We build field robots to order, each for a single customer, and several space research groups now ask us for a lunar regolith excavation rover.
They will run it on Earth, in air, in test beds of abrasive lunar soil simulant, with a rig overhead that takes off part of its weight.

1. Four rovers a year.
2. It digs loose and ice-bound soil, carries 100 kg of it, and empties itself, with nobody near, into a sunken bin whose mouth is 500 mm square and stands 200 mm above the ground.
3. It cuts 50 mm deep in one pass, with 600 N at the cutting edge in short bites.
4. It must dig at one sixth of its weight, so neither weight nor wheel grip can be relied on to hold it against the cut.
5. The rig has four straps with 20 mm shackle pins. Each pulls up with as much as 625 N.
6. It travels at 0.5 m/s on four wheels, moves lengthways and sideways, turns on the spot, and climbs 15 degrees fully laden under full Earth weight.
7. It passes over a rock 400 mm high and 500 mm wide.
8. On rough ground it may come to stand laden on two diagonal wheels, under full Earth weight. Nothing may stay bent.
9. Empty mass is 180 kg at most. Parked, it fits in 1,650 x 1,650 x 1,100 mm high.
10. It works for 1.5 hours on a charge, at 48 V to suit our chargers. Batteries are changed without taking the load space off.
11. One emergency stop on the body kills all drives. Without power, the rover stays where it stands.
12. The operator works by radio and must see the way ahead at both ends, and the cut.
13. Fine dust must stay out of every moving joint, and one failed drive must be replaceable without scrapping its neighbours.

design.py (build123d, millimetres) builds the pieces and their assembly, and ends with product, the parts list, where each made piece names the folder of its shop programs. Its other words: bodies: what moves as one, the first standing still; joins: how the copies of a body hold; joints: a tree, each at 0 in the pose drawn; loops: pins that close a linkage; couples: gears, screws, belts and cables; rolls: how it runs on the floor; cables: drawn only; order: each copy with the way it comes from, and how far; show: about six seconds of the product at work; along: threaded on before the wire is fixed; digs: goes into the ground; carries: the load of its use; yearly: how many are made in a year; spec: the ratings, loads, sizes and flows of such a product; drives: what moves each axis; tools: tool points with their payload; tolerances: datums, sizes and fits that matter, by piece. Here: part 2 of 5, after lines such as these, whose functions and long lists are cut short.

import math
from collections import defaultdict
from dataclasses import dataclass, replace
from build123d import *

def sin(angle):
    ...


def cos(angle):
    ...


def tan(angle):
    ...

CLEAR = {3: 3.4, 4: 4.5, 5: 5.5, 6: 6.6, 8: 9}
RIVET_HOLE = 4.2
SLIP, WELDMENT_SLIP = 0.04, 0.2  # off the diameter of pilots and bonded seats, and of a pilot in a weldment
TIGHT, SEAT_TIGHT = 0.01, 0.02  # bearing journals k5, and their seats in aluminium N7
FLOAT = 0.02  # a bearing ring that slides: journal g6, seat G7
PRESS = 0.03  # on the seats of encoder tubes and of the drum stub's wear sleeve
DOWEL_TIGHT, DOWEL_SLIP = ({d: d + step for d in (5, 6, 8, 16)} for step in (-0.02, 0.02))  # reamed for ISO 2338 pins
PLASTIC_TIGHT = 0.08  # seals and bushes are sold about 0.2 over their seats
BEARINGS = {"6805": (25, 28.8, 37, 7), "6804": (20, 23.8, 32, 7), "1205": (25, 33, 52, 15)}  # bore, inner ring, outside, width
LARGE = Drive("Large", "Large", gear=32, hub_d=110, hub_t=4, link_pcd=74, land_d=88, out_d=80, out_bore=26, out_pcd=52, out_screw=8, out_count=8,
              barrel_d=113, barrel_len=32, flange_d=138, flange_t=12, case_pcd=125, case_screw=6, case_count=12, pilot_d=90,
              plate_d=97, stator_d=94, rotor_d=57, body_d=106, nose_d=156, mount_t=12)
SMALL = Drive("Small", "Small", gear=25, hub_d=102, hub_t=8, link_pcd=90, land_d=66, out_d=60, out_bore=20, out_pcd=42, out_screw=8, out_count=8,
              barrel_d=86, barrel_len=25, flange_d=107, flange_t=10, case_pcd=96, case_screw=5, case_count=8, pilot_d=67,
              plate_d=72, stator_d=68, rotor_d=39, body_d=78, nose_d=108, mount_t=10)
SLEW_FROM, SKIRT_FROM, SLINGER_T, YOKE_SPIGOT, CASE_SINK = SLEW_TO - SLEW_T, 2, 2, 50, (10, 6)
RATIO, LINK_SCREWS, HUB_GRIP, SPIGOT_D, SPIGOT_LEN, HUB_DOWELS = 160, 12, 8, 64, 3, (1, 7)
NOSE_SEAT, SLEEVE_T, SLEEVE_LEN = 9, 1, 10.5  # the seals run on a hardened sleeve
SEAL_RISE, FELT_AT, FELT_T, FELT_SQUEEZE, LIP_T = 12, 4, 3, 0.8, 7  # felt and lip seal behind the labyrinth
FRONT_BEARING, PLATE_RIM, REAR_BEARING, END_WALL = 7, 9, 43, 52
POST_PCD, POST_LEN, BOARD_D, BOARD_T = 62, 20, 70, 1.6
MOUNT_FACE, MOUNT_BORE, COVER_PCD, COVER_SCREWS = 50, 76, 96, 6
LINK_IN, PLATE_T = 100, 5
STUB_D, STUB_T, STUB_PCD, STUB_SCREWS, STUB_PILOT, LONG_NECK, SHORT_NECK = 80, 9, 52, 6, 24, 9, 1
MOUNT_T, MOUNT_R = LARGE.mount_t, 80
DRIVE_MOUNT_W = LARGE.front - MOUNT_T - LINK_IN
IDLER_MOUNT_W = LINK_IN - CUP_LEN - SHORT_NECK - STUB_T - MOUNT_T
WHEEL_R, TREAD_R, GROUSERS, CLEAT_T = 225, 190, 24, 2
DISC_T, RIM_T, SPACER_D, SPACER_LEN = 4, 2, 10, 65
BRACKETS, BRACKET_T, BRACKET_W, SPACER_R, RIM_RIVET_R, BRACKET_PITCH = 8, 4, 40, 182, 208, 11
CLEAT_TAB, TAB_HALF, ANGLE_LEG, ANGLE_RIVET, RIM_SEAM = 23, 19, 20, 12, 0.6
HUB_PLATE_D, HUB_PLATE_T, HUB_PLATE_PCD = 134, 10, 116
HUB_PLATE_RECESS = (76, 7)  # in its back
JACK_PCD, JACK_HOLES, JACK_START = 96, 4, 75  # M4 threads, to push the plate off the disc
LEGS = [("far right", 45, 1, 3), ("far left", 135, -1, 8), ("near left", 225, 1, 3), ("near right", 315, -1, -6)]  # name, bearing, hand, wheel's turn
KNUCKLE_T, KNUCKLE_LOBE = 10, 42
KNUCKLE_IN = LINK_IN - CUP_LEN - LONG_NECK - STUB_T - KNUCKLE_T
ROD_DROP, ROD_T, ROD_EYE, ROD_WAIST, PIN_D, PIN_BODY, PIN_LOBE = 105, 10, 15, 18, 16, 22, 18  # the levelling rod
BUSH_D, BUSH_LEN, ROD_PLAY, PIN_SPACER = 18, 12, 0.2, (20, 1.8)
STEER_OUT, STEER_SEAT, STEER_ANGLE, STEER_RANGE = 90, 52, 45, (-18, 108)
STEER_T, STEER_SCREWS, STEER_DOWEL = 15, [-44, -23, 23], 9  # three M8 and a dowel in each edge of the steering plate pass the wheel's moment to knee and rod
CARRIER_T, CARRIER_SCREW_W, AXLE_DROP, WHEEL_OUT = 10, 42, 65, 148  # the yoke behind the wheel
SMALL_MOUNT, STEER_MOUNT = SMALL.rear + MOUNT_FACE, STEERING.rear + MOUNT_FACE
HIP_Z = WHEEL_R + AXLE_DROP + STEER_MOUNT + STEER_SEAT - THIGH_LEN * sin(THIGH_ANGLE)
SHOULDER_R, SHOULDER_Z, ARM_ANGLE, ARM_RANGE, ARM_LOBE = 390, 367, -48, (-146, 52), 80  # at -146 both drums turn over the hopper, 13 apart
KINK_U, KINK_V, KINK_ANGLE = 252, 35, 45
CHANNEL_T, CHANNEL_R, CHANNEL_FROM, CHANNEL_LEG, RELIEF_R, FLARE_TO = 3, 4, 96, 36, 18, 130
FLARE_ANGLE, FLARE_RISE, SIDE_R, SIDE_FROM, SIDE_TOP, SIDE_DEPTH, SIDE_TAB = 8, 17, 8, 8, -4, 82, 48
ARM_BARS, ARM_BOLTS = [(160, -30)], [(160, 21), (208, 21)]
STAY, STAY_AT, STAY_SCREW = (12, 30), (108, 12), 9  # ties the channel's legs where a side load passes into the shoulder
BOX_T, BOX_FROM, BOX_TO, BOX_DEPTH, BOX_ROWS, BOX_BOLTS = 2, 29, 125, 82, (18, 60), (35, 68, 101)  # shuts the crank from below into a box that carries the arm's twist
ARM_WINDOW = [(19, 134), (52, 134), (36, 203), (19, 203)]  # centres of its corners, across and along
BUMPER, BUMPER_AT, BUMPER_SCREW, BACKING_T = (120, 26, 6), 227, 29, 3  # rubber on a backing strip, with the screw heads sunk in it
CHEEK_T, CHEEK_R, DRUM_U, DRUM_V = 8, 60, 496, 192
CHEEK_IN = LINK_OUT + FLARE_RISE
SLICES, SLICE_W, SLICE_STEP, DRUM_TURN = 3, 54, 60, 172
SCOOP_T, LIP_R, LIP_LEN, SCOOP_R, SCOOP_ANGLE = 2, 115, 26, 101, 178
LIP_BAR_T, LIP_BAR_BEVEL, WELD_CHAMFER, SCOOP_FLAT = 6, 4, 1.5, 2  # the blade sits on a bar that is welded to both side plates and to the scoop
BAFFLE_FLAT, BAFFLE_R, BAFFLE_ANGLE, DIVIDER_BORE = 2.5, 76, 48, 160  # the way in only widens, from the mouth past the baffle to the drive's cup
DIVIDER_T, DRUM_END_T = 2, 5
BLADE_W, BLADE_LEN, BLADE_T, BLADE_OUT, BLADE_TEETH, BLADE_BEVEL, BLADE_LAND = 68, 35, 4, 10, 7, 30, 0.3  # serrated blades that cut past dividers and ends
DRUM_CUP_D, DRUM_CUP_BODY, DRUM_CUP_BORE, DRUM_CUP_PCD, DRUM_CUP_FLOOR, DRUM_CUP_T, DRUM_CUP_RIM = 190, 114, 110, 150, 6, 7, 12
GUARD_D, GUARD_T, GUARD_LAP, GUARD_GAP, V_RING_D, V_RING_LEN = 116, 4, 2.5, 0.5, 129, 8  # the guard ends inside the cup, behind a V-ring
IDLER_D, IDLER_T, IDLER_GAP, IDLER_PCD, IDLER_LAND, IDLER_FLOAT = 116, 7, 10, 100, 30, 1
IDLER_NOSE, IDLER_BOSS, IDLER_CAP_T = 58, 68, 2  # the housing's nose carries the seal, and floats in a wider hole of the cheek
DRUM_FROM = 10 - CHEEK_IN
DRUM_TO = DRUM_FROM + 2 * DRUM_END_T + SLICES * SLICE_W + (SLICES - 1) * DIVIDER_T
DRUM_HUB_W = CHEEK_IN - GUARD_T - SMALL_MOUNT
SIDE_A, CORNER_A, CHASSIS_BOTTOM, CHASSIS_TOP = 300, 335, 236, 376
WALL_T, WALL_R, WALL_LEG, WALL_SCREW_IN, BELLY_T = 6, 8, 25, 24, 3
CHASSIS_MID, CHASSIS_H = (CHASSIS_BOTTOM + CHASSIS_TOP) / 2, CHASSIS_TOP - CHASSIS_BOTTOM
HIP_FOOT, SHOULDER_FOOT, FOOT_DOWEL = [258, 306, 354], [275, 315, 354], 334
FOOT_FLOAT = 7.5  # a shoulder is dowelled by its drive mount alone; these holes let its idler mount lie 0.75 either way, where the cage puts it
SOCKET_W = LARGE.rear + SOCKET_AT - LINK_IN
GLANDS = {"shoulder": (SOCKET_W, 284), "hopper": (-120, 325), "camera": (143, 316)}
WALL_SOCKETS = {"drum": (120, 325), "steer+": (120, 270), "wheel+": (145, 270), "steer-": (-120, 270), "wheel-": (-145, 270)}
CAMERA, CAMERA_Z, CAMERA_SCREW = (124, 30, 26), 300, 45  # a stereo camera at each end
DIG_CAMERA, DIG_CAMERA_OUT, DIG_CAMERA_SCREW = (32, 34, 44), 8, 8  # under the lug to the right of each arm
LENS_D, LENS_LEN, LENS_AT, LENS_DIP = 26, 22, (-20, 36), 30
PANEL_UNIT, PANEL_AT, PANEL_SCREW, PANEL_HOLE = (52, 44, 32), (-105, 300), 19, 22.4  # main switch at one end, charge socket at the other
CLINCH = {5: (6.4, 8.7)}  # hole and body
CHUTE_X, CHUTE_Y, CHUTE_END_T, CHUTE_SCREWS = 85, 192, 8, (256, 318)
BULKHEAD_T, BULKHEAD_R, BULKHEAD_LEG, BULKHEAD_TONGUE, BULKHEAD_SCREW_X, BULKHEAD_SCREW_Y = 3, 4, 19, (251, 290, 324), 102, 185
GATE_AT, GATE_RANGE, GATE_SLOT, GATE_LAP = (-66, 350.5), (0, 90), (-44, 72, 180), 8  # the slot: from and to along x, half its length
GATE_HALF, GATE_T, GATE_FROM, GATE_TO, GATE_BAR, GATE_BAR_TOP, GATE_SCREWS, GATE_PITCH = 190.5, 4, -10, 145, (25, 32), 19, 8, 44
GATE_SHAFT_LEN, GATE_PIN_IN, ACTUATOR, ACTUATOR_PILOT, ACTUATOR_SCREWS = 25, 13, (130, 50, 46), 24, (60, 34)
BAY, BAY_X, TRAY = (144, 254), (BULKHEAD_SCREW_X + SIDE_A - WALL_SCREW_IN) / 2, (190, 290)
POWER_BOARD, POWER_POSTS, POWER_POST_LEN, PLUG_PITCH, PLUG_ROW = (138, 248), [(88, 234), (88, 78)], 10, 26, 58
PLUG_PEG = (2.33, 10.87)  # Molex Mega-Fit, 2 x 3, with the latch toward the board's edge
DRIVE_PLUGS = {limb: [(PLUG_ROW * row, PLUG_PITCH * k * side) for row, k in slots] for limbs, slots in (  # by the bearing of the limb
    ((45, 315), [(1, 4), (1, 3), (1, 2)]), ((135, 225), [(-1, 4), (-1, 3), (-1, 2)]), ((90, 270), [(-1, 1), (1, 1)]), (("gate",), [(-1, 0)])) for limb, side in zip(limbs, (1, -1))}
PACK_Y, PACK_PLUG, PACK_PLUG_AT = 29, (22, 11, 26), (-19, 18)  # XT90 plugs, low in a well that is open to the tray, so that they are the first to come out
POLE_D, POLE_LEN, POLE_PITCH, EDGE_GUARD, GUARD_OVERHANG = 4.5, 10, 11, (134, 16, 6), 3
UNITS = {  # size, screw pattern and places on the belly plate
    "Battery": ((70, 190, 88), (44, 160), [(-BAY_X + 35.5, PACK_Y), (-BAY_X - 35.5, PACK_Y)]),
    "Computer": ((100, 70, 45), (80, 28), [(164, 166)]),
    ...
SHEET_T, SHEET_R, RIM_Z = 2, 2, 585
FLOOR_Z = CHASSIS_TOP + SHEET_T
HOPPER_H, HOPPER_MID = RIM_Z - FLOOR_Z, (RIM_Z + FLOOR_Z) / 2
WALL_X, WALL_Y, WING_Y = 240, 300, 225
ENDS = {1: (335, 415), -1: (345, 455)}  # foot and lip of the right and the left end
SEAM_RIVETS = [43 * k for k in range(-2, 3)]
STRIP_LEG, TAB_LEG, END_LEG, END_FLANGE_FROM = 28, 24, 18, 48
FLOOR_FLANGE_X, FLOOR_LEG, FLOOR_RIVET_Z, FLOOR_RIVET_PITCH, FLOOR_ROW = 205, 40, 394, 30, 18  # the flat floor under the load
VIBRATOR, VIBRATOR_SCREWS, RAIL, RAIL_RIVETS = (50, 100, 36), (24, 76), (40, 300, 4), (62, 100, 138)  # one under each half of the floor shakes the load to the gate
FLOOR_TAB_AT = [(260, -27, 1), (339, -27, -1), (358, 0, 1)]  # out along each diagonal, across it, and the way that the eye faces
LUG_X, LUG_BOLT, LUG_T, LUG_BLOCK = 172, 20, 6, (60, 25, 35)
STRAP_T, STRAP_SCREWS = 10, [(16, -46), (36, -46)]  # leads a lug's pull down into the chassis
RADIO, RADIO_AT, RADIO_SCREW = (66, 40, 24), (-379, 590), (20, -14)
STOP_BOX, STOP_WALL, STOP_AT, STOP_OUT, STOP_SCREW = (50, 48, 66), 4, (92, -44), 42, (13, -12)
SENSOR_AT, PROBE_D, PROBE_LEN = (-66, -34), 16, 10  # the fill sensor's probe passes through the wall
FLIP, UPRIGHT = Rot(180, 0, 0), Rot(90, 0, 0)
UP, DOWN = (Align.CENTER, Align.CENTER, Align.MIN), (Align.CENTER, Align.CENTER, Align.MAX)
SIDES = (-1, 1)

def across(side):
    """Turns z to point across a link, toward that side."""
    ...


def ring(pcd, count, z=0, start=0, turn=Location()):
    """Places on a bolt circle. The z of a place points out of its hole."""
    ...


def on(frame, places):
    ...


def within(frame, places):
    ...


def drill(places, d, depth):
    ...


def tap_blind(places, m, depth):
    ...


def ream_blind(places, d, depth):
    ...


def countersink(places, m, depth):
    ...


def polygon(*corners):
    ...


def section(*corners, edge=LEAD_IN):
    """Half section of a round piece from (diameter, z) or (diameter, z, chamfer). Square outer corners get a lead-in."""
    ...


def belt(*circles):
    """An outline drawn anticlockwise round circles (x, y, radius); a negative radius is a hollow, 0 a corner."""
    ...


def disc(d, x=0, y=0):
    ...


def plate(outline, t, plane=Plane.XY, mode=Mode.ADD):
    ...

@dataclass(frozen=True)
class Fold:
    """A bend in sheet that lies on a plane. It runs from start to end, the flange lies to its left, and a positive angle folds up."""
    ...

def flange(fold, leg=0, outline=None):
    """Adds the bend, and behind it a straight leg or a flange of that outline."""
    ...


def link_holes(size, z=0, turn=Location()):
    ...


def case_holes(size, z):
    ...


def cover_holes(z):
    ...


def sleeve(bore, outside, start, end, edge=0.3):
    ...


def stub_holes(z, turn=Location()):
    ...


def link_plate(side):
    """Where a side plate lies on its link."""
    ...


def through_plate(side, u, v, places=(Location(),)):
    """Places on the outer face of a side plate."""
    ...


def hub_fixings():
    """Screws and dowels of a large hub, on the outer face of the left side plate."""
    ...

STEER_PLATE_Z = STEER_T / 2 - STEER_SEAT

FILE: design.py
def knuckle_plate(side):
    with BuildPart() as part:
        plate(belt((0, 0, KNUCKLE_LOBE), (-32, -58, -18), (0, -ROD_DROP, PIN_LOBE), (78, -130, -60), (STEER_OUT + STEER_SCREWS[-1], STEER_PLATE_Z, 10), (102, 38, -60)), KNUCKLE_T)
        Hole(STUB_PILOT / 2)
        drill(stub_holes(KNUCKLE_T), CLEAR[5], KNUCKLE_T)
        drill([Pos(0, -ROD_DROP, KNUCKLE_T)], CLEAR[8] if side < 0 else PIN_D, KNUCKLE_T)
        outer = Pos(0, 0, KNUCKLE_T) if side < 0 else FLIP
        countersink([Pos(STEER_OUT + x, STEER_PLATE_Z) * outer for x in STEER_SCREWS], 8, KNUCKLE_T)
        drill([Pos(STEER_OUT + STEER_DOWEL, STEER_PLATE_Z, KNUCKLE_T)], DOWEL_SLIP[8], KNUCKLE_T)
    return part.part


def make_left_knuckle_plate():
    return knuckle_plate(-1)


def make_right_knuckle_plate():
    return knuckle_plate(1)


def make_steering_plate():
    half, t, front = KNUCKLE_IN, STEER_T, STEER_SCREWS[-1] + 6
    with BuildPart() as part:
        plate(belt((-half + 5, half - 5, 5), (-half + 5, -half + 5, 5), (front, -half + 5, 5), (0, 0, half), (front, half - 5, 5)), t)
        Hole(MOUNT_BORE / 2)
        drill(cover_holes(t), CLEAR[5], t)
        tap_blind([Pos(x, side * half, t / 2) * across(side) for x in STEER_SCREWS for side in SIDES], 8, 16.5)
        ream_blind([Pos(STEER_DOWEL, side * half, t / 2) * across(side) for side in SIDES], DOWEL_TIGHT[8], 11)
    return part.part


YOKE_REAR_X = WHEEL_OUT - SMALL_MOUNT - CARRIER_T / 2
YOKE_FRONT_X = WHEEL_OUT - SMALL.front + CARRIER_T / 2
YOKE_HUB_SCREWS = [place for place in link_holes(SMALL, -CARRIER_T, FLIP) if abs(place.position.X - YOKE_REAR_X) > CARRIER_T]


def yoke_screws(x):
    return [Pos(x, side * CARRIER_SCREW_W, 0) for side in SIDES]


def make_yoke_top():
    half, end = 54, YOKE_FRONT_X + CARRIER_T / 2 + 2
    with BuildPart() as part:
        plate(belt((0, 0, half), (end - 3, -half + 3, 3), (end - 3, half - 3, 3)), CARRIER_T, Plane.XY.offset(-CARRIER_T))
        Hole(YOKE_SPIGOT / 2)
        countersink(YOKE_HUB_SCREWS + yoke_screws(YOKE_REAR_X) + yoke_screws(YOKE_FRONT_X), 5, CARRIER_T)
    return part.part


def yoke_leg(half, bore, holes):
    top = AXLE_DROP - CARRIER_T
    with BuildPart() as part:
        plate(belt((0, 0, half), (half, top, 0), (-half, top, 0)), CARRIER_T)
        Hole(bore / 2)
        drill(holes, CLEAR[5], CARRIER_T)
        tap_blind([Pos(side * CARRIER_SCREW_W, top, CARRIER_T / 2) * across(1) for side in SIDES], 5, 11.5)
    return part.part


def make_yoke_front():
    return yoke_leg(56, SMALL.barrel_d, case_holes(SMALL, 0))


def make_yoke_rear():
    return yoke_leg(54, MOUNT_BORE, cover_holes(CARRIER_T))


# ---------------------------------------------------------------- wheels


def bracket_holes(r, z):
    return [Pos(r, side * BRACKET_PITCH, z) for side in SIDES]


def all_brackets(places):
    return [turn * place for turn in ring(0, BRACKETS) for place in places]


WHEEL_HALF = SPACER_LEN + DISC_T / 2
BETWEEN_BRACKETS = [turn for k, turn in enumerate(ring(0, GROUSERS)) if k % (GROUSERS // BRACKETS)]
TREAD = Plane((TREAD_R, 0, 0), x_dir=(0, 0, -1), z_dir=(1, 0, 0)).location
DISC_RIVETS = [Pos(SPACER_R, k * BRACKET_PITCH, -DISC_T / 2) * FLIP for k in (-1, 0, 1)]  # about the middle of the wheel
TREAD_RIVETS = [place * Rot(0, 90, 0) for place in bracket_holes(TREAD_R + CLEAT_T, DISC_T / 2 + ANGLE_RIVET)]


def between_brackets(places):
    return [turn * place for turn in BETWEEN_BRACKETS for place in places]


def make_wheel_disc():
    with BuildPart() as part:
        with BuildSketch():
            RegularPolygon(TREAD_R - 0.1, GROUSERS, major_radius=False, rotation=180 / GROUSERS)
            Circle(SPIGOT_D / 2, mode=Mode.SUBTRACT)
        extrude(amount=DISC_T)
        drill(link_holes(SMALL, DISC_T) + ring(HUB_PLATE_PCD, LINK_SCREWS, DISC_T) + all_brackets(bracket_holes(SPACER_R, DISC_T)), CLEAR[5], DISC_T)
        drill(on(Pos(0, 0, DISC_T / 2), between_brackets(DISC_RIVETS)), RIVET_HOLE, DISC_T)
    return part.part


def cleat(tied):
    """One step of the tread, with its grouser, and a tab at each end that is riveted to the rim."""
    half, corner, angle = WHEEL_HALF - RIM_T - 2 * CLEAT_T, TREAD_R * tan(180 / GROUSERS), 90 - 180 / GROUSERS
    setback, ear = 2 * CLEAT_T * tan(angle / 2), 2 * CLEAT_T - 0.3
    height = WHEEL_R - 0.5 - math.hypot(TREAD_R, corner) - setback
    right = [(half, 0.2 - corner), (half, corner - setback)]
    with BuildPart() as part:
        plate(polygon(*right, *[(-x, y) for x, y in right[::-1]]), CLEAT_T)
        flange(Fold(Plane.XY, (-half, corner - setback), (half, corner - setback), angle, CLEAT_T, CLEAT_T),
               outline=polygon((0, 0), (2 * half, 0), (2 * half + ear, ear), (2 * half + ear, height), (-ear, height), (-ear, ear)))
        for side in SIDES:
            flange(Fold(Plane.XY, (side * half, side * TAB_HALF), (side * half, -side * TAB_HALF), 90, CLEAT_T, CLEAT_T), CLEAT_TAB)
        drill(within(TREAD, [face * place for face in (Location(), FLIP) for place in bracket_holes(RIM_RIVET_R, WHEEL_HALF - RIM_T)]), RIVET_HOLE, CLEAT_T)
        if tied:
            drill(within(TREAD, TREAD_RIVETS), RIVET_HOLE, CLEAT_T)
    return part.part


def make_wheel_cleat():
    return cleat(tied=False)


def make_tied_cleat():
    return cleat(tied=True)


def make_cleat_angle():
    """Ties a cleat to the back of the disc"""
    bend, foot = TREAD_R - 2 * CLEAT_T, SPACER_R - 8
    with BuildPart() as part:
        plate(polygon((foot, -TAB_HALF), (bend, -TAB_HALF), (bend, TAB_HALF), (foot, TAB_HALF)), CLEAT_T)
        flange(Fold(Plane.XY, (bend, TAB_HALF), (bend, -TAB_HALF), 90, CLEAT_T, CLEAT_T), ANGLE_LEG - 2 * CLEAT_T)
        drill(on(Pos(0, 0, -DISC_T / 2), DISC_RIVETS + TREAD_RIVETS), RIVET_HOLE, DISC_T + CLEAT_T)
    return part.part


def make_rim_segment():
    """Reaches from the middle of one bracket to the middle of the next."""
    span = 360 / BRACKETS
    with BuildPart() as part:
        revolve(section((2 * TREAD_R, 0), (2 * WHEEL_R, 0), (2 * WHEEL_R, RIM_T), (2 * TREAD_R, RIM_T), edge=0), Axis.Z, span)
        with Locations(*ring(TREAD_R + WHEEL_R, BRACKETS)[:2]):
            Box(WHEEL_R, RIM_SEAM, RIM_T, align=UP, mode=Mode.SUBTRACT)
        drill([turn * place for turn in ring(0, GROUSERS)[:GROUSERS // BRACKETS + 1] for place in bracket_holes(RIM_RIVET_R, RIM_T)], RIVET_HOLE, RIM_T)
    return part.part


def make_rim_bracket():
    ear, tip = BRACKET_W / 2 - BRACKET_PITCH, WHEEL_R - 6
    with BuildPart() as part:
        plate(belt((SPACER_R, -BRACKET_PITCH, ear), (tip, -BRACKET_W / 2 + 4, 4), (tip, BRACKET_W / 2 - 4, 4), (SPACER_R, BRACKET_PITCH, ear), (SPACER_R - 7, 0, -3.5)), BRACKET_T)
        drill(bracket_holes(SPACER_R, BRACKET_T), CLEAR[5], BRACKET_T)
        drill(bracket_holes(RIM_RIVET_R, BRACKET_T), RIVET_HOLE, BRACKET_T)
    return part.part


def spacer(stud):
    with BuildPart() as part:
        Cylinder(SPACER_D / 2, SPACER_LEN, align=UP)
        drill([Pos(0, 0, SPACER_LEN)], 5, 12)
        if stud:
            Cylinder(2.5, 10, align=DOWN)
        else:
            drill([FLIP], 5, 12)
    return part.part


def make_hub_plate():
    recess, depth = HUB_PLATE_RECESS
    with BuildPart() as part:
        revolve(section((14, depth), (recess, depth), (recess, 0), (HUB_PLATE_D, 0), (HUB_PLATE_D, HUB_PLATE_T, 1), (14, HUB_PLATE_T, 1)), Axis.Z)
        drill(link_holes(SMALL, HUB_PLATE_T), CLEAR[5], HUB_PLATE_T)
        drill(link_holes(SMALL, HUB_PLATE_T), 9.5, 5)
        drill(ring(HUB_PLATE_PCD, LINK_SCREWS, HUB_PLATE_T), 5, HUB_PLATE_T)
        drill(ring(JACK_PCD, JACK_HOLES, HUB_PLATE_T, JACK_START), 4, HUB_PLATE_T)
    return part.part


# ---------------------------------------------------------------- arms


def flare(s, n):
    """(u, v) on the arm of a point that lies s along the cranked part and n above its top."""
    return KINK_U + s * cos(KINK_ANGLE) - n * sin(KINK_ANGLE), KINK_V + s * sin(KINK_ANGLE) + n * cos(KINK_ANGLE)


SLANT_LEN = (FLARE_RISE - (2 * SIDE_R + PLATE_T) * (1 - cos(FLARE_ANGLE))) / sin(FLARE_ANGLE)
SLANT = Fold(Plane.XY, flare(SIDE_FROM, SIDE_TOP), flare(SIDE_FROM, SIDE_TOP - SIDE_DEPTH), FLARE_ANGLE, SIDE_R, PLATE_T)
SIDE_END = Fold(SLANT.plane, (0, SLANT_LEN), (SIDE_DEPTH, SLANT_LEN), -FLARE_ANGLE, SIDE_R, PLATE_T)
CHANNEL = Pos(KINK_U, 0, KINK_V - CHANNEL_T) * Rot(0, 0, -90)
ARM_BOX = Pos(KINK_U, 0, KINK_V) * Rot(0, -KINK_ANGLE, 0) * Pos(0, 0, -BOX_DEPTH)
BUMPER_PLACE = CHANNEL * Pos(0, BUMPER_AT - KINK_U, CHANNEL_T)


def mirrored(side, places):
    """Places on the left of a link, for either side."""
    planes = [Plane(place) for place in places]
    image = lambda v: Vector(v.X, -v.Y, v.Z)
    return places if side < 0 else [Plane(image(p.origin), image(p.x_dir), image(p.z_dir)).location for p in planes]


def arm_screws(side):
    left = link_plate(-1)
    return {"shoulder": through_plate(side, 0, 0, link_holes(LARGE)),
            "bars": [through_plate(side, u, v)[0] for u, v in ARM_BARS],
            "channel": [through_plate(side, u, v)[0] for u, v in ARM_BOLTS],
            "stay": [through_plate(side, STAY_AT[0], STAY_AT[1] + way * STAY_SCREW)[0] for way in SIDES],
            "flare": mirrored(side, [left * SLANT.place * Pos(x, y, PLATE_T) for x in BOX_ROWS for y in BOX_BOLTS]),
            "cheek": mirrored(side, [left * SIDE_END.place * Pos(x, y, 0) * FLIP for x in (27, 55) for y in (18, 37)]),
            "dowels": mirrored(side, [left * SIDE_END.place * Pos(x, 28, 0) * FLIP for x in (11, 71)])}  # they carry the drum's torque


def arm_side(driven):
    holes = {group: within(link_plate(-1), places) for group, places in arm_screws(-1).items()}
    screws, dowels = (within(link_plate(-1), places) for places in hub_fixings())
    with BuildPart() as part:
        plate(belt((0, 0, ARM_LOBE), (*SLANT.end, 0), (*SLANT.start, 0), (KINK_U - 6, 38, -10), (83, 38, -10)), PLATE_T)
        flange(SLANT, SLANT_LEN)
        flange(SIDE_END, outline=belt((0, 0, 0), (SIDE_DEPTH, 0, 0), (SIDE_DEPTH - 8, SIDE_TAB - 8, 8), (8, SIDE_TAB - 8, 8)))
        countersink(holes["cheek"] + (screws if driven else holes["shoulder"]), 5, PLATE_T)
        drill(holes["bars"] + holes["channel"] + holes["stay"] + holes["flare"], CLEAR[5], PLATE_T)
        drill(holes["dowels"], DOWEL_TIGHT[8], PLATE_T)
        if driven:
            drill(dowels, DOWEL_SLIP[6], PLATE_T)
    return part.part


def make_left_arm_side():
    return arm_side(driven=True)


def make_right_arm_side():
    left = arm_side(driven=False)
    with BuildPart() as part:
        add(left.mirror(Plane.XY))
    return part.part


def flare_half(s, inset):
    """Half the width between the slanted sides, s along the cranked part, less an inset square to them."""
    return LINK_IN + (s - SIDE_FROM - (SIDE_R + PLATE_T) * tan(FLARE_ANGLE / 2)) * tan(FLARE_ANGLE) - inset / cos(FLARE_ANGLE)


def make_arm_channel():
    bend, setback = CHANNEL_R + CHANNEL_T, CHANNEL_R * tan(KINK_ANGLE / 2)
    half, back, gap = LINK_IN - bend, CHANNEL_FROM - KINK_U, RELIEF_R + 4
    waist = half - RELIEF_R
    kink = Fold(Plane.XY, (-waist, -setback), (waist, -setback), KINK_ANGLE, CHANNEL_R, CHANNEL_T)
    edge = lambda side, s: (waist + side * flare_half(s, bend), s - setback)
    with BuildPart() as part:
        plate(polygon((-half, back), (half, back), (half, -setback), (-half, -setback)) - [disc(2 * RELIEF_R, side * half, -setback) for side in SIDES], CHANNEL_T)
        flange(kink, outline=polygon(edge(-1, setback), edge(1, setback), edge(1, FLARE_TO), edge(-1, FLARE_TO)) - [disc(2 * RELIEF_R, waist + side * half, 0) for side in SIDES])
        for side in SIDES:
            flange(Fold(Plane.XY, *[(side * half, y) for y in (-gap, back)[::side]], -90, CHANNEL_R, CHANNEL_T), CHANNEL_LEG)
            flange(Fold(kink.plane, *[edge(side, s) for s in (FLARE_TO, gap)[::side]], -90, CHANNEL_R, CHANNEL_T), SIDE_DEPTH - SIDE_TOP - bend)
            window = [(side * x, u - KINK_U, 7) for x, u in ARM_WINDOW]
            plate(belt(*window[::side]), CHANNEL_T, mode=Mode.SUBTRACT)
        for row, d in (("channel", CLEAR[5]), ("stay", CLEAR[5]), ("flare", CLINCH[5][0])):
            drill(within(CHANNEL, [place for side in SIDES for place in arm_screws(side)[row]]), d, PLATE_T + CHANNEL_T)
        drill([Pos(side * BUMPER_SCREW, BUMPER_AT - KINK_U, CHANNEL_T) for side in SIDES], CLEAR[4], CHANNEL_T)
    return part.part


def make_arm_box():
    """Floor, front and back of the box; the channel is its roof and its ends. x runs along the cranked part."""
    bend, wall, corner = 2 * BOX_T, BOX_DEPTH - CHANNEL_T - 2 * BOX_T, CHANNEL_R + 0.5
    half = lambda s: flare_half(s, CHANNEL_T + 0.1)
    back, front = ((BOX_FROM + bend, half(BOX_FROM)), (BOX_TO - bend, half(BOX_TO - bend)))
    with BuildPart() as part:
        plate(polygon((back[0], -back[1]), (front[0], -front[1]), front, back), BOX_T)
        for side, (s, w) in zip(SIDES, (back, front)):
            flange(Fold(Plane.XY, (s, side * w), (s, -side * w), 90, BOX_T, BOX_T),
                   outline=belt((0, 0, 0), (2 * w, 0, 0), (2 * w - corner, wall - corner, corner), (corner, wall - corner, corner)))
    return part.part


def make_arm_stay():
    half = LINK_IN - CHANNEL_T
    with BuildPart() as part:
        Box(STAY[0], 2 * half, STAY[1])
        tap_blind([Pos(0, side * half, way * STAY_SCREW) * across(side) for side in SIDES for way in SIDES], 5, 14)
    return part.part


def bumper_layer(t, hole):
    with BuildPart() as part:
        with BuildSketch():
            RectangleRounded(*BUMPER[:2], 4)
        extrude(amount=t)
        drill([Pos(side * BUMPER_SCREW, 0, t) for side in SIDES], hole, t)
    return part.part


def make_bumper():
    return bumper_layer(BUMPER[2], 9)


def make_bumper_backing():
    return bumper_layer(BACKING_T, CLEAR[4])


DRUM_DRIVE_TURN = 180 - KINK_ANGLE + 15  # the socket points back along the fork


def cheek_place(side):
    return Pos(0, side * (CHEEK_IN + CHEEK_T / 2) + CHEEK_T / 2, 0) * UPRIGHT


def drum_axis(w):
    return Pos(DRUM_U, w, DRUM_V) * across(1)


IDLER = drum_axis(-CHEEK_IN) * FLIP  # on the inner face of the idler cheek, z outward


def idler_holes(z, turn=Location()):
    return ring(IDLER_PCD, 4, z, -15, turn)


def cheek(side):
    with BuildPart() as part:
        plate(belt((*flare(148, -14), 10), (*flare(148, -76), 10), (DRUM_U, DRUM_V, CHEEK_R)), CHEEK_T)
        drill(within(cheek_place(side), on_face(arm_screws(side)["cheek"], PLATE_T)), CLEAR[5], CHEEK_T)
        drill(within(cheek_place(side), on_face(arm_screws(side)["dowels"], PLATE_T)), DOWEL_TIGHT[8], CHEEK_T)
        if side > 0:
            drill([Pos(DRUM_U, DRUM_V, CHEEK_T)], MOUNT_BORE, CHEEK_T)
            drill(within(cheek_place(side), on(drum_axis(CHEEK_IN) * Rot(0, 0, DRUM_DRIVE_TURN), cover_holes(CHEEK_T))), CLEAR[5], CHEEK_T)
        else:
            drill([Pos(DRUM_U, DRUM_V, CHEEK_T)], IDLER_NOSE + 2 * IDLER_FLOAT, CHEEK_T)
            drill(within(cheek_place(side), on(IDLER, idler_holes(CHEEK_T))), 5, CHEEK_T)
    return part.part

def make_idler_housing():
    """Has the seats of seal and bearing on one axis, and centres itself on the bearing, which floats in it, before its nuts are tightened."""
    seat, seal, tip, end = BEARINGS["1205"][2] + FLOAT, IDLER_LAND + SEAL_RISE, -(CHEEK_T + LIP_T) / 2, IDLER_GAP + IDLER_T
    with BuildPart() as part:
        revolve(section((seat, end), (IDLER_D, end), (IDLER_D, IDLER_GAP), (IDLER_BOSS, IDLER_GAP), (IDLER_BOSS, 0), (IDLER_NOSE, 0), (IDLER_NOSE, tip), (seal, tip),
                        (seal, tip + LIP_T), (seat, tip + LIP_T)), Axis.Z)
        drill(idler_holes(end), CLEAR[6], IDLER_T)
    return part.part


def make_idler_cap():
    with BuildPart() as part:
        Cylinder(IDLER_D / 2, IDLER_CAP_T, align=UP)
        drill(idler_holes(IDLER_CAP_T), CLEAR[6], IDLER_CAP_T)
    return part.part


def make_idler_felt():
    return sleeve(STUB_PCD + 10, STUB_D - 2, -FELT_T, 0, edge=0)


def on_face(places, depth):
    """The same holes, that much deeper."""
    return [place * Pos(0, 0, -depth) for place in places]


def make_drive_cheek():
    return cheek(1)


def make_idler_cheek():
    return cheek(-1)


# ---------------------------------------------------------------- drums

SCOOP = Plane((0, LIP_R, 0), x_dir=(0, 0, -1), z_dir=(0, -1, 0)).location
BLADE_SCREWS = [Pos(side * x, y, -BLADE_T) * FLIP for side in SIDES for x, y in ((19, -18), (8, -9))]
BLADE = Pos(0, -LIP_LEN - BLADE_OUT, -BLADE_T)
DRUM_CUP_SCREWS = ring(DRUM_CUP_PCD, 6, start=30)


def make_scoop():
    half = SLICE_W / 2
    shell = Fold(Plane.XY, (-half, 0), (half, 0), SCOOP_ANGLE, SCOOP_R - SCOOP_T, SCOOP_T)
    with BuildPart() as part:
        plate(polygon((-half, -SCOOP_FLAT), (half, -SCOOP_FLAT), (half, 0), (-half, 0)), SCOOP_T)
        flange(shell, BAFFLE_FLAT)
        flange(Fold(shell.plane, (0, BAFFLE_FLAT), (SLICE_W, BAFFLE_FLAT), BAFFLE_ANGLE, BAFFLE_R - SCOOP_T, SCOOP_T))
    return part.part


LIP_BAR = [(-LIP_LEN, 0), (-SCOOP_FLAT, 0), (-SCOOP_FLAT, LIP_BAR_T), (LIP_BAR_BEVEL - LIP_LEN, LIP_BAR_T), (-LIP_LEN, LIP_BAR_T - LIP_BAR_BEVEL)]


def make_lip_bar():
    with BuildPart() as part:
        plate(polygon(*LIP_BAR), SLICE_W, Plane.YZ.offset(-SLICE_W / 2))
        chamfer(part.edges().group_by(Axis.Z)[0].sort_by(Axis.Y)[1:], WELD_CHAMFER)
        drill(on_face(BLADE_SCREWS, BLADE_T), 4, LIP_BAR_T)
    return part.part


def blade(width, count):
    """Any width beyond the usual lies on the side of the drum's drive."""
    end, pitch, run = BLADE_W / 2, width / count, (BLADE_T - BLADE_LAND) / tan(BLADE_BEVEL)
    start = end - width
    teeth = [(start + pitch * (k + x), y) for k in range(count) for x, y in ((0.05, 4), (0.35, 0), (0.65, 0), (0.95, 4))]
    with BuildPart() as part:
        plate(polygon((start, 4), *teeth, (end, 4), (end, BLADE_LEN), (start, BLADE_LEN)), BLADE_T)
        plate(polygon((0, BLADE_LAND), (run, BLADE_T), (0, BLADE_T)), width, Plane.YZ.offset(start), Mode.SUBTRACT)
        countersink(within(BLADE, BLADE_SCREWS), 4, BLADE_T)
    return part.part


def make_blade():
    return blade(BLADE_W, BLADE_TEETH)


def make_wide_blade():
    """Cuts past the flange of the drum's cup as well."""
    return blade(BLADE_W + DRUM_CUP_RIM, BLADE_TEETH + 1)


def drum_plate(turns, t):
    """The outline of the scoops of one slice, or of two neighbours, with a land for the weld that begins behind the blade's heel."""
    top, r, centre = LIP_R - 0.2, SCOOP_R + 2, LIP_R - SCOOP_R
    start = (0, centre + r)
    lobe = Face(Wire([Edge.make_three_point_arc(start, (r, centre), (0, centre - r)), *Wire.make_polygon([(0, centre - r), (-LIP_LEN, 0), (-LIP_LEN, top), (0, top), start], close=False).edges()]))
    for turn in turns:
        for half_turn in (0, 180):
            plate(lobe.rotate(Axis.Z, turn + half_turn), t)


def make_drum_divider():
    with BuildPart() as part:
        drum_plate([0, SLICE_STEP], DIVIDER_T)
        Hole(DIVIDER_BORE / 2)
    return part.part


def make_drum_idler_end():
    with BuildPart() as part:
        drum_plate([0], DRUM_END_T)
        Hole(STUB_PILOT / 2)
        drill(stub_holes(DRUM_END_T), CLEAR[5], DRUM_END_T)
    return part.part


def make_drum_drive_end():
    with BuildPart() as part:
        drum_plate([0], DRUM_END_T)
        Hole(DRUM_CUP_BODY / 2)
        drill(on(Pos(0, 0, DRUM_END_T), DRUM_CUP_SCREWS), 5, DRUM_END_T)
    return part.part


def make_drum_cup():
    """Reaches into the drum to the hub of its drive; z = 0 is that hub's face."""
    seat, body, mouth = DRUM_TO - DRUM_HUB_W, DRUM_CUP_BODY - WELDMENT_SLIP, GUARD_D + 2 * GUARD_GAP
    face, recess = seat + DRUM_CUP_T, -SPIGOT_LEN - 0.2
    step = face - GUARD_LAP - GUARD_GAP
    with BuildPart() as part:
        revolve(section((0, -DRUM_CUP_FLOOR), (body, -DRUM_CUP_FLOOR, 1), (body, seat), (DRUM_CUP_D, seat), (DRUM_CUP_D, seat + DRUM_CUP_RIM), (DRUM_CUP_D - 5, seat + DRUM_CUP_RIM),
                        (DRUM_CUP_D - 5, face), (mouth, face), (mouth, step), (DRUM_CUP_BORE, step), (DRUM_CUP_BORE, 0), (SPIGOT_D, 0), (SPIGOT_D, recess), (0, recess)), Axis.Z)
        drill(link_holes(SMALL), CLEAR[5], DRUM_CUP_FLOOR)
        drill(on(Pos(0, 0, face), DRUM_CUP_SCREWS), CLEAR[5], DRUM_CUP_T)
    return part.part


CUP_FACE = DRUM_TO + DRUM_CUP_T - DRUM_HUB_W - SMALL_MOUNT  # from the mounting face of the drum's drive


def make_drum_guard():
    """Takes the drive's pilot, and passes it on to the cheek by a spigot of its own."""
    start, bore, pilot = CUP_FACE - GUARD_LAP, GUARD_D - 4, END_WALL - MOUNT_FACE + 0.2
    with BuildPart() as part:
        revolve(section((MOUNT_BORE, 0), (bore, 0), (bore, start), (GUARD_D, start), (GUARD_D, GUARD_T), (MOUNT_BORE - SLIP, GUARD_T), (MOUNT_BORE - SLIP, GUARD_T + 2),
                        (MOUNT_BORE - 4, GUARD_T + 2), (MOUNT_BORE - 4, pilot), (MOUNT_BORE, pilot)), Axis.Z)
        drill(cover_holes(GUARD_T), CLEAR[5], GUARD_T)
    return part.part


def make_v_ring():
    """Stretched 7% onto the guard, and drawn as it sits; z = 0 is the face that its lip presses on."""
    bore = GUARD_D - 0.4
    with BuildPart() as part:
        revolve(section((bore, 2), (V_RING_D, -0.3), (V_RING_D, 0.7), (bore + 3, 3), (V_RING_D, 3.5), (bore + 7, V_RING_LEN), (bore, V_RING_LEN), edge=0), Axis.Z)
    return part.part


DRUM_STUB_T = DRUM_FROM + CHEEK_IN - FELT_T + 0.5


def make_drum_stub():
    """Solid, so that it shuts the end of the drum."""
    bore, _, _, width = BEARINGS["1205"]
    neck, shoulder = IDLER_LAND - 2 * SLEEVE_T + PRESS, DRUM_FROM + CHEEK_IN + CHEEK_T + IDLER_FLOAT
    with BuildPart() as part:
        revolve(section((0, -DRUM_END_T), (STUB_PILOT - SLIP, -DRUM_END_T), (STUB_PILOT - SLIP, 0), (STUB_D, 0), (STUB_D, DRUM_STUB_T), (neck, DRUM_STUB_T), (neck, shoulder),
                        (bore + TIGHT, shoulder), (bore + TIGHT, shoulder + width), (0, shoulder + width)), Axis.Z)
        drill(stub_holes(DRUM_STUB_T), 5, DRUM_STUB_T)
    return part.part


# ---------------------------------------------------------------- chassis

SIDE_HALF = (CORNER_A - WALL_T) / cos(45) - (SIDE_A - WALL_T)
CORNER_HALF = (SIDE_A - WALL_T) / cos(45) - (CORNER_A - WALL_T)
DECK_SCREWS = {SIDE_A: (-130, 0, 130), CORNER_A: (-55, 0, 55)}


def wall_place(apothem):
    return Plane((apothem, 0, CHASSIS_MID), x_dir=(0, -1, 0), z_dir=(-1, 0, 0)).location


def through_wall(apothem, w, z, inside=False):
    return Pos(apothem - WALL_T * inside, w, z) * Rot(0, -90 if inside else 90, 0)


def foot_screws(apothem, heights, mounts=(DRIVE_MOUNT_W, IDLER_MOUNT_W)):
    return [through_wall(apothem, w + MOUNT_T / 2, z, inside=True) for w in mounts for z in heights]


def camera_screws():
    return [through_wall(SIDE_A, side * CAMERA_SCREW, CAMERA_Z, inside=True) for side in SIDES]


def panel_screws():
    return [through_wall(SIDE_A, PANEL_AT[0] + side * PANEL_SCREW, PANEL_AT[1]) for side in SIDES]


def strap_screws():
    return [through_wall(SIDE_A, side * (LUG_X - x), FLOOR_RIVET_Z + z) for side in SIDES for x, z in STRAP_SCREWS]


def tray_screws(z, turn=Location()):
    """Through the belly plate, into the bulkhead and the end wall."""
    return [Pos(side * (BAY_X - BULKHEAD_SCREW_X), y, z) * turn for side in SIDES for y in DECK_SCREWS[SIDE_A]]


def bulkhead_screws(z, turn=Location(), sides=SIDES, between=DECK_SCREWS[SIDE_A]):
    return [Pos(side * BULKHEAD_SCREW_X, y, z) * turn for side in sides for y in (-BULKHEAD_SCREW_Y, *between, BULKHEAD_SCREW_Y)]


def wall_screws(apothem, z, turn):
    return [Pos(apothem - WALL_SCREW_IN, w, z) * turn for w in DECK_SCREWS[apothem]]


def deck_screws(z, turn=Location()):
    return [Rot(0, 0, 45 * k) * place for k in range(8) for place in wall_screws(CORNER_A if k % 2 else SIDE_A, z, turn)]


def chassis_wall(apothem, half, holes):
    half, web, mitre = half - 0.1, CHASSIS_H / 2 - WALL_R - WALL_T, tan(22.5)
    bent = half - WALL_R * mitre - 0.4
    with BuildPart() as part:
        Box(2 * half, 2 * web, WALL_T, align=UP)
        for side in SIDES:
            flange(Fold(Plane.XY, (-side * bent, side * web), (side * bent, side * web), 90, WALL_R, WALL_T),
                   outline=polygon((0, 0), (2 * bent, 0), (2 * bent - WALL_LEG * mitre, WALL_LEG), (WALL_LEG * mitre, WALL_LEG)))
        for places, d in [*holes, (wall_screws(apothem, CHASSIS_TOP, Location()) + wall_screws(apothem, CHASSIS_BOTTOM, FLIP), 5)]:
            drill(within(wall_place(apothem), places), d, WALL_T)
    return part.part


def make_arm_wall():
    drive_foot, idler_foot = (foot_screws(SIDE_A, SHOULDER_FOOT, [w]) for w in (DRIVE_MOUNT_W, IDLER_MOUNT_W))
    return chassis_wall(SIDE_A, SIDE_HALF, [(drive_foot, CLEAR[6]), (idler_foot, FOOT_FLOAT), (foot_screws(SIDE_A, [FOOT_DOWEL], [DRIVE_MOUNT_W]), DOWEL_SLIP[6]),
                                            ([through_wall(SIDE_A, *at) for at in (GLANDS | WALL_SOCKETS).values()], 12), (strap_screws(), 6)])


def make_end_wall():
    return chassis_wall(SIDE_A, SIDE_HALF, [(camera_screws() + panel_screws(), CLEAR[4]), ([through_wall(SIDE_A, 0, CAMERA_Z)], 14), ([through_wall(SIDE_A, *PANEL_AT)], PANEL_HOLE)])


def make_corner_wall():
    return chassis_wall(CORNER_A, CORNER_HALF, [(foot_screws(CORNER_A, HIP_FOOT), CLEAR[6]), (foot_screws(CORNER_A, [FOOT_DOWEL]), DOWEL_SLIP[6]),
                                                ([through_wall(CORNER_A, SOCKET_W, HIP_Z)], 12)])


def make_corner_seal():
    """Lies in the bends of two walls where they meet, and shuts the relief between them."""
    leg, land, length = WALL_R + 5, 3, 15
    profile = belt((-WALL_R, WALL_R, WALL_R), (0, leg, 0), (-land, leg, 0), (-leg, land, 0), (-leg, 0, 0))
    with BuildPart() as part:
        plate(profile, length, Plane(Rot(0, 0, -22.5) * Plane.XZ.location))
        split(bisect_by=Plane.XZ)
        mirror(about=Plane.XZ)
    return part.part


BULKHEAD = Pos(CHUTE_X, 0, CHASSIS_MID) * Plane.YZ.location


def chute_screws(end, out=0):
    return [Pos(side * (CHUTE_X + out), end * (CHUTE_Y + CHUTE_END_T / 2), z) * Rot(0, 90 * side, 0) for side in SIDES for z in CHUTE_SCREWS]


def make_bulkhead():
    """A channel; a low tongue at each end reaches the arm wall, and the cables cross above it."""
    end, half, web = SIDE_A - WALL_T, CHUTE_Y + CHUTE_END_T, CHASSIS_H / 2 - BULKHEAD_R - BULKHEAD_T
    low, high, ear = (z - CHASSIS_MID for z in BULKHEAD_TONGUE)
    right = [(half, -web), (half, low), (end, low), (end, high), (half + 4, high), (half + 4, ear), (half, ear), (half, web)]
    with BuildPart() as part:
        plate(polygon(*right, *[(-x, y) for x, y in right[::-1]]), BULKHEAD_T)
        for side in SIDES:
            flange(Fold(Plane.XY, (-side * half, side * web), (side * half, side * web), 90, BULKHEAD_R, BULKHEAD_T), BULKHEAD_LEG)
        drill(within(BULKHEAD, bulkhead_screws(CHASSIS_TOP, sides=[1]) + bulkhead_screws(CHASSIS_BOTTOM, FLIP, [1])), CLINCH[5][0], BULKHEAD_T)
        drill(within(BULKHEAD, chute_screws(-1, BULKHEAD_T) + chute_screws(1, BULKHEAD_T)), CLEAR[4], BULKHEAD_T)
    return part.part


GATE = Pos(GATE_AT[0], 0, GATE_AT[1])
GATE_FLAP_SCREWS = [Pos(0, GATE_PITCH * (k - (GATE_SCREWS - 1) / 2), GATE_BAR_TOP + GATE_T) for k in range(GATE_SCREWS)]
GATE_PIN = Pos(0, GATE_HALF - GATE_PIN_IN, GATE_BAR_TOP)
ACTUATOR_PLACE = GATE * Pos(0, CHUTE_Y + CHUTE_END_T, 0) * across(1)
ACTUATOR_HOLES = on(Pos(ACTUATOR_SCREWS[0], 0), [Pos(a * ACTUATOR_SCREWS[0] / 2, b * ACTUATOR_SCREWS[1] / 2) * FLIP for a in SIDES for b in SIDES])


def chute_end_place(end):
    """z points into the chute."""
    return Pos(0, end * (CHUTE_Y + CHUTE_END_T), CHASSIS_MID) * across(-end)


def chute_end(end):
    place = chute_end_place(end)
    with BuildPart() as part:
        Box(2 * CHUTE_X, CHASSIS_H, CHUTE_END_T, align=UP)
        tap_blind(within(place, chute_screws(end)), 4, 11)
        drill(within(place, [GATE * Pos(0, end * CHUTE_Y, 0) * across(-end)]), ACTUATOR_PILOT if end > 0 else DOWEL_TIGHT[PIN_D], CHUTE_END_T)
        if end > 0:
            countersink(within(place, on(ACTUATOR_PLACE, on_face(ACTUATOR_HOLES, -CHUTE_END_T))), 5, CHUTE_END_T)
    return part.part


def make_chute_drive_end():
    return chute_end(1)


def make_chute_idler_end():
    return chute_end(-1)


def make_gate_bar():
    with BuildPart() as part:
        with Locations((0, 0, GATE_BAR_TOP)):
            Box(GATE_BAR[0], 2 * GATE_HALF, GATE_BAR[1], align=DOWN)
        ream_blind([Pos(0, GATE_HALF, 0) * across(1)], PIN_D, GATE_SHAFT_LEN + 2)
        ream_blind([Pos(0, -GATE_HALF, 0) * across(-1)], BUSH_D, BUSH_LEN + 1)
        drill([GATE_PIN], DOWEL_TIGHT[5], GATE_BAR[1])
        tap_blind(on_face(GATE_FLAP_SCREWS, GATE_T), 4, 10)
    return part.part


def make_gate_flap():
    with BuildPart() as part:
        plate(polygon((GATE_FROM, -GATE_HALF), (GATE_TO, -GATE_HALF), (GATE_TO, GATE_HALF), (GATE_FROM, GATE_HALF)), GATE_T, Plane.XY.offset(GATE_BAR_TOP))
        countersink(GATE_FLAP_SCREWS, 4, GATE_T)
    return part.part


def gate_slot(grown=0, r=8):
    start, end, half = GATE_SLOT
    return belt(*[(x, y, r + grown) for x, y in ((start + r, r - half), (end - r, r - half), (end - r, half - r), (start + r, half - r))])


def make_gate_felt():
    with BuildPart() as part:
        plate(gate_slot(GATE_LAP) - gate_slot(), FELT_T)
    return part.part


def make_actuator_case():
    with BuildPart() as part:
        with Locations(((ACTUATOR[0] - ACTUATOR[1]) / 2, 0)):
            Box(*ACTUATOR, align=UP)
        fillet(part.edges().filter_by(Axis.Z), 6)
        Cylinder((ACTUATOR_PILOT - SLIP) / 2, 5, align=DOWN)
        drill([Pos(0, 0, -5) * FLIP], PIN_D + 0.1, ACTUATOR[2])
        drill(ACTUATOR_HOLES, 5, 10)
    return part.part


def make_actuator_output():
    bar_end = GATE_HALF - CHUTE_Y - CHUTE_END_T
    with BuildPart() as part:
        add(sleeve(0, PIN_D - SLIP, bar_end - GATE_SHAFT_LEN, ACTUATOR[2] - 5.1))
        drill(within(ACTUATOR_PLACE, [GATE * GATE_PIN]), DOWEL_SLIP[5], GATE_BAR[1])
    return part.part


def grid(size, z=0, turn=Location()):
    return [Pos(x, y, z) * turn for x in sorted({-size[0] / 2, size[0] / 2}) for y in sorted({-size[1] / 2, size[1] / 2})]


def power_posts(z=0):
    return [place for pattern in POWER_POSTS for place in grid(pattern, z)]


def make_belly_plate():
    corner = CORNER_A / cos(45) - SIDE_A
    with BuildPart() as part:
        with BuildSketch() as outline:
            Rectangle(2 * SIDE_A, 2 * SIDE_A)
            chamfer(outline.vertices(), SIDE_A - corner)
            RectangleRounded(2 * CHUTE_X, 2 * CHUTE_Y, 2, mode=Mode.SUBTRACT)
            with GridLocations(2 * BAY_X, 0, 2, 1):
                RectangleRounded(*BAY, 5, mode=Mode.SUBTRACT)
        extrude(amount=BELLY_T)
        drill(deck_screws(BELLY_T) + bulkhead_screws(BELLY_T), CLEAR[5], BELLY_T)
        drill([Pos(*spots[0]) * place for unit, (_, pattern, spots) in UNITS.items() if unit != "Battery" for place in grid(pattern, BELLY_T)], CLEAR[4], BELLY_T)
    return part.part


def tray(holes, d):
    with BuildPart() as part:
        with BuildSketch():
            RectangleRounded(*TRAY, 9)
        extrude(amount=BELLY_T)
        drill(tray_screws(BELLY_T), CLEAR[5], BELLY_T)
        drill(holes, d, BELLY_T)
    return part.part


def make_battery_tray():
    _, pattern, spots = UNITS["Battery"]
    return tray([Pos(x + BAY_X, y) * place for x, y in spots for place in grid(pattern, BELLY_T)], CLEAR[4])


def make_board_tray():
    return tray(power_posts(BELLY_T), CLEAR[3])


def make_power_board():
    with BuildPart() as part:
        Box(*POWER_BOARD, BOARD_T, align=UP)
        drill(power_posts(BOARD_T), 3.2, BOARD_T)
        drill([Pos(x + math.copysign(PLUG_PEG[0], x), y + side * PLUG_PEG[1], BOARD_T) for row in DRIVE_PLUGS.values() for x, y in row for side in SIDES], 3, BOARD_T)
    return part.part


def boxed_unit(size, pattern, radius=4):
    """A bought unit in its case, with M4 holes in its base."""
    with BuildPart() as part:
        Box(*size, align=UP)
        fillet(part.edges().filter_by(Axis.Z), radius)
        drill(grid(pattern, turn=FLIP), 4, 9)
    return part.part


PACK_SOCKET = Pos(PACK_PLUG_AT[0], -UNITS["Battery"][0][1] / 2, PACK_PLUG_AT[1]) * across(-1)


def make_battery():
    case = boxed_unit(*UNITS["Battery"][:2])
    with BuildPart() as part:
        add(case)
        drill(on(PACK_SOCKET, grid((POLE_PITCH, 0))), POLE_D, POLE_LEN + 1)
    return part.part


def make_battery_plug():
    """Its two slit pins spring into their sockets, and are drawn solid"""
    with BuildPart() as part:
        Box(*PACK_PLUG, align=UP)
        fillet(part.edges().filter_by(Axis.Z), 3)
        with Locations(*grid((POLE_PITCH, 0))):
            Cylinder((POLE_D + PLASTIC_TIGHT) / 2, POLE_LEN, align=DOWN)
    return part.part


def make_edge_guard():
    """The battery leads slide over it, clear of the belly plate's cut edge."""
    with BuildPart() as part:
        with BuildSketch():
            RectangleRounded(*EDGE_GUARD[:2], 3)
        extrude(amount=EDGE_GUARD[2])
    return part.part


def make_panel_unit():
    """Lies behind the wall; its knob or cap comes through."""
    with BuildPart() as part:
        add(boxed_unit(PANEL_UNIT, (2 * PANEL_SCREW, 0)))
        Cylinder(11, WALL_T + 18, align=DOWN)
    return part.part


def make_camera():
    with BuildPart() as part:
        add(boxed_unit(CAMERA, (2 * CAMERA_SCREW, 0), 12))
        drill([Pos(side * 40, 0, CAMERA[2]) for side in SIDES], 14, 2)
    return part.part


def dig_camera_screws(y):
    """Down through a lug's block, in its coordinates."""
    return [Pos(side * DIG_CAMERA_SCREW, y, LUG_BLOCK[2] / 2) * across(1) for side in SIDES]


DIG_CAMERA_SEAT = Pos(0, -LUG_BLOCK[1] / 2, DIG_CAMERA_OUT)
DIG_CAMERA_HOLES = within(DIG_CAMERA_SEAT, dig_camera_screws(-LUG_BLOCK[1] / 2))


def make_dig_camera():
    """Hangs by its top; y is up and z points away from the chassis."""
    lens = Pos(0, *LENS_AT) * Rot(LENS_DIP, 0, 0)
    with BuildPart() as part:
        Box(*DIG_CAMERA, align=(Align.CENTER, Align.MAX, Align.MIN))
        fillet(part.edges().filter_by(Axis.Z), 3)
        with Locations(lens):
            Cylinder(LENS_D / 2, LENS_LEN, align=UP)
        drill([lens * Pos(0, 0, LENS_LEN)], LENS_D - 5, 1)
        drill(DIG_CAMERA_HOLES, 4, 12)
    return part.part


# ---------------------------------------------------------------- hopper

SETBACK = (SHEET_R + SHEET_T) * tan(22.5)
FACET_SUM = WALL_X + WALL_Y - SHEET_T / cos(45)  # x + y on the inside of a corner facet
INNER_CORNER, WAIST_X = FACET_SUM - WALL_Y + SHEET_T, FACET_SUM - WING_Y
STRIP = Plane((INNER_CORNER - SETBACK, WALL_Y - SHEET_T, HOPPER_MID), x_dir=(0, 0, -1), z_dir=(0, -1, 0)).location
FACET = Plane((WAIST_X - SETBACK * cos(45), WING_Y + SETBACK * sin(45), HOPPER_MID), x_dir=(0, 0, 1), z_dir=(1, 1, 0)).location
SEAM = Fold(Plane.XY, (-HOPPER_H / 2, 0), (HOPPER_H / 2, 0), 45, SHEET_R, SHEET_T)
OVERTURN = Pos(0, 0, HOPPER_MID) * FLIP * Pos(0, 0, -HOPPER_MID)
HALF_TURN = Rot(0, 0, 180)
CORNERS = {(1, 1): Location(), (1, -1): OVERTURN, (-1, -1): HALF_TURN, (-1, 1): HALF_TURN * OVERTURN}
WALL_RIVETS = [STRIP * Pos(x, -16, SHEET_T) for x in SEAM_RIVETS]
FACET_RIVETS = [STRIP * SEAM.place * Pos(HOPPER_H / 2 + x, 16, SHEET_T) for x in SEAM_RIVETS]
WING_RIVETS = [FACET * SEAM.place * Pos(HOPPER_H / 2 + x, 14, SHEET_T) for x in SEAM_RIVETS]
HOPPER_WALL = Pos(0, WALL_Y, HOPPER_MID) * UPRIGHT
FLOOR_RIVETS = [Pos(FLOOR_RIVET_PITCH * k, WALL_Y, FLOOR_RIVET_Z + rise) * across(1) for rise, last in ((0, 4), (FLOOR_ROW, 0)) for k in range(-4, last + 1)]
RAILS = [Pos(side * BAY_X, 0, CHASSIS_TOP - RAIL[2]) for side in SIDES]
LUGS = [Pos(side * LUG_X, WALL_Y, FLOOR_RIVET_Z) * Plane(origin=(0, 0, 0), x_dir=(-1, 0, 0), z_dir=(0, 1, 0)).location for side in SIDES]
LUG_BOLTS = [lug * Pos(side * LUG_BOLT, 0, 0) for lug in LUGS for side in SIDES]
LINER_TAB = Fold(Plane.XY, (-12, 12), (12, 12), 90, SHEET_R, SHEET_T)
LINER_TAB_RIVETS = [Pos(side * 6, 0, SHEET_T) for side in SIDES]
FLOOR_TABS = [Rot(0, 0, bearing) * Pos(out, hand * w, FLOOR_Z) * Rot(0, 0, -90 * way) for _, bearing, hand, _ in LEGS for out, w, way in FLOOR_TAB_AT]
RADIO_PLACE = Pos(RADIO_AT[0], -WING_Y, RADIO_AT[1]) * UPRIGHT
RADIO_SCREWS = [RADIO_PLACE * Pos(side * RADIO_SCREW[0], RADIO_SCREW[1], -SHEET_T) * FLIP for side in SIDES]
STOP_PLACE = FACET * Pos(*STOP_AT, SHEET_T) * Rot(0, 0, -90)
STOP_SCREWS = [Pos(side * STOP_SCREW[0], STOP_SCREW[1], -SHEET_T) * FLIP for side in SIDES]
STOP_BUTTON = Pos(0, 0, STOP_OUT) * across(1)


@dataclass(frozen=True)
class End:
    """A sloping end of the hopper, laid out at +x."""

    foot: float
    lip: float

    @property
    def slope(self):
        return math.degrees(math.atan2(self.lip - self.foot, HOPPER_H))

    @property
    def place(self):
        return Plane((self.foot, 0, FLOOR_Z), x_dir=(0, -1, 0), z_dir=(-cos(self.slope), 0, sin(self.slope))).location

    @property
    def top(self):
        return HOPPER_H / cos(self.slope) - 1

    @property
    def sole(self):
        half, y = WING_Y - SHEET_T - 0.5, (SHEET_R + SHEET_T) * tan(45 - self.slope / 2)
        return Fold(Plane.XY, (half, y), (-half, y), 90 - self.slope, SHEET_R, SHEET_T)

    def cheek(self, side):
        x = side * (WING_Y - 2 * SHEET_T - SHEET_R)
        return Fold(Plane.XY, *[(x, y) for y in (self.top, END_FLANGE_FROM)[::side]], 90, SHEET_R, SHEET_T)

    def side_rivets(self, side):
        along = [y - END_FLANGE_FROM if side < 0 else self.top - y for y in (62, 108, 154, 200)]
        return [self.place * self.cheek(side).place * Pos(x, END_LEG / 2, SHEET_T) for x in along]

    @property
    def sole_rivets(self):
        return [self.place * self.sole.place * Pos(self.sole.length / 2 + 76 * (k - 2.5), 11, SHEET_T) for k in range(6)]

    @property
    def tabs(self):
        return [self.place * Pos(side * 150, y, SHEET_T) * Rot(0, 0, -90 * side) for side in SIDES for y in (120, 190)]


RIGHT_END, LEFT_END = End(*ENDS[1]), End(*ENDS[-1])
HOPPER_ENDS = [("Right", RIGHT_END, Location()), ("Left", LEFT_END, HALF_TURN)]


def tab_rivets(tabs):
    return [tab * place for tab in tabs for place in LINER_TAB_RIVETS]


def wing_place(side):
    return Pos(0, side * (WING_Y - SHEET_T / 2) + SHEET_T / 2, 0) * UPRIGHT


def make_hopper_wall():
    with BuildPart() as part:
        Box(2 * INNER_CORNER - 0.4, HOPPER_H, SHEET_T, align=UP)
        drill(within(HOPPER_WALL, WALL_RIVETS + on(CORNERS[-1, 1], WALL_RIVETS) + FLOOR_RIVETS), RIVET_HOLE, 2 * SHEET_T)
        drill(within(HOPPER_WALL, LUG_BOLTS), CLEAR[6], SHEET_T)
    return part.part


def make_seam_strip():
    with BuildPart() as part:
        Box(HOPPER_H, STRIP_LEG, SHEET_T, align=(Align.CENTER, Align.MAX, Align.MIN))
        flange(SEAM, STRIP_LEG)
        drill(within(STRIP, WALL_RIVETS + FACET_RIVETS), RIVET_HOLE, SHEET_T)
    return part.part


def facet(holes=(), d=0):
    with BuildPart() as part:
        Box(HOPPER_H, (WAIST_X - INNER_CORNER) / cos(45) - SETBACK - 0.2, SHEET_T, align=(Align.CENTER, Align.MAX, Align.MIN))
        flange(SEAM, TAB_LEG)
        drill(within(FACET, FACET_RIVETS + WING_RIVETS), RIVET_HOLE, 2 * SHEET_T)
        if holes:
            drill(holes, d, SHEET_T)
    return part.part


def make_facet():
    return facet()


def make_stop_facet():
    return facet(within(FACET, on(STOP_PLACE, STOP_SCREWS)), CLEAR[4])


def make_sensor_facet():
    return facet([Pos(*SENSOR_AT, SHEET_T)], PROBE_D + 0.5)
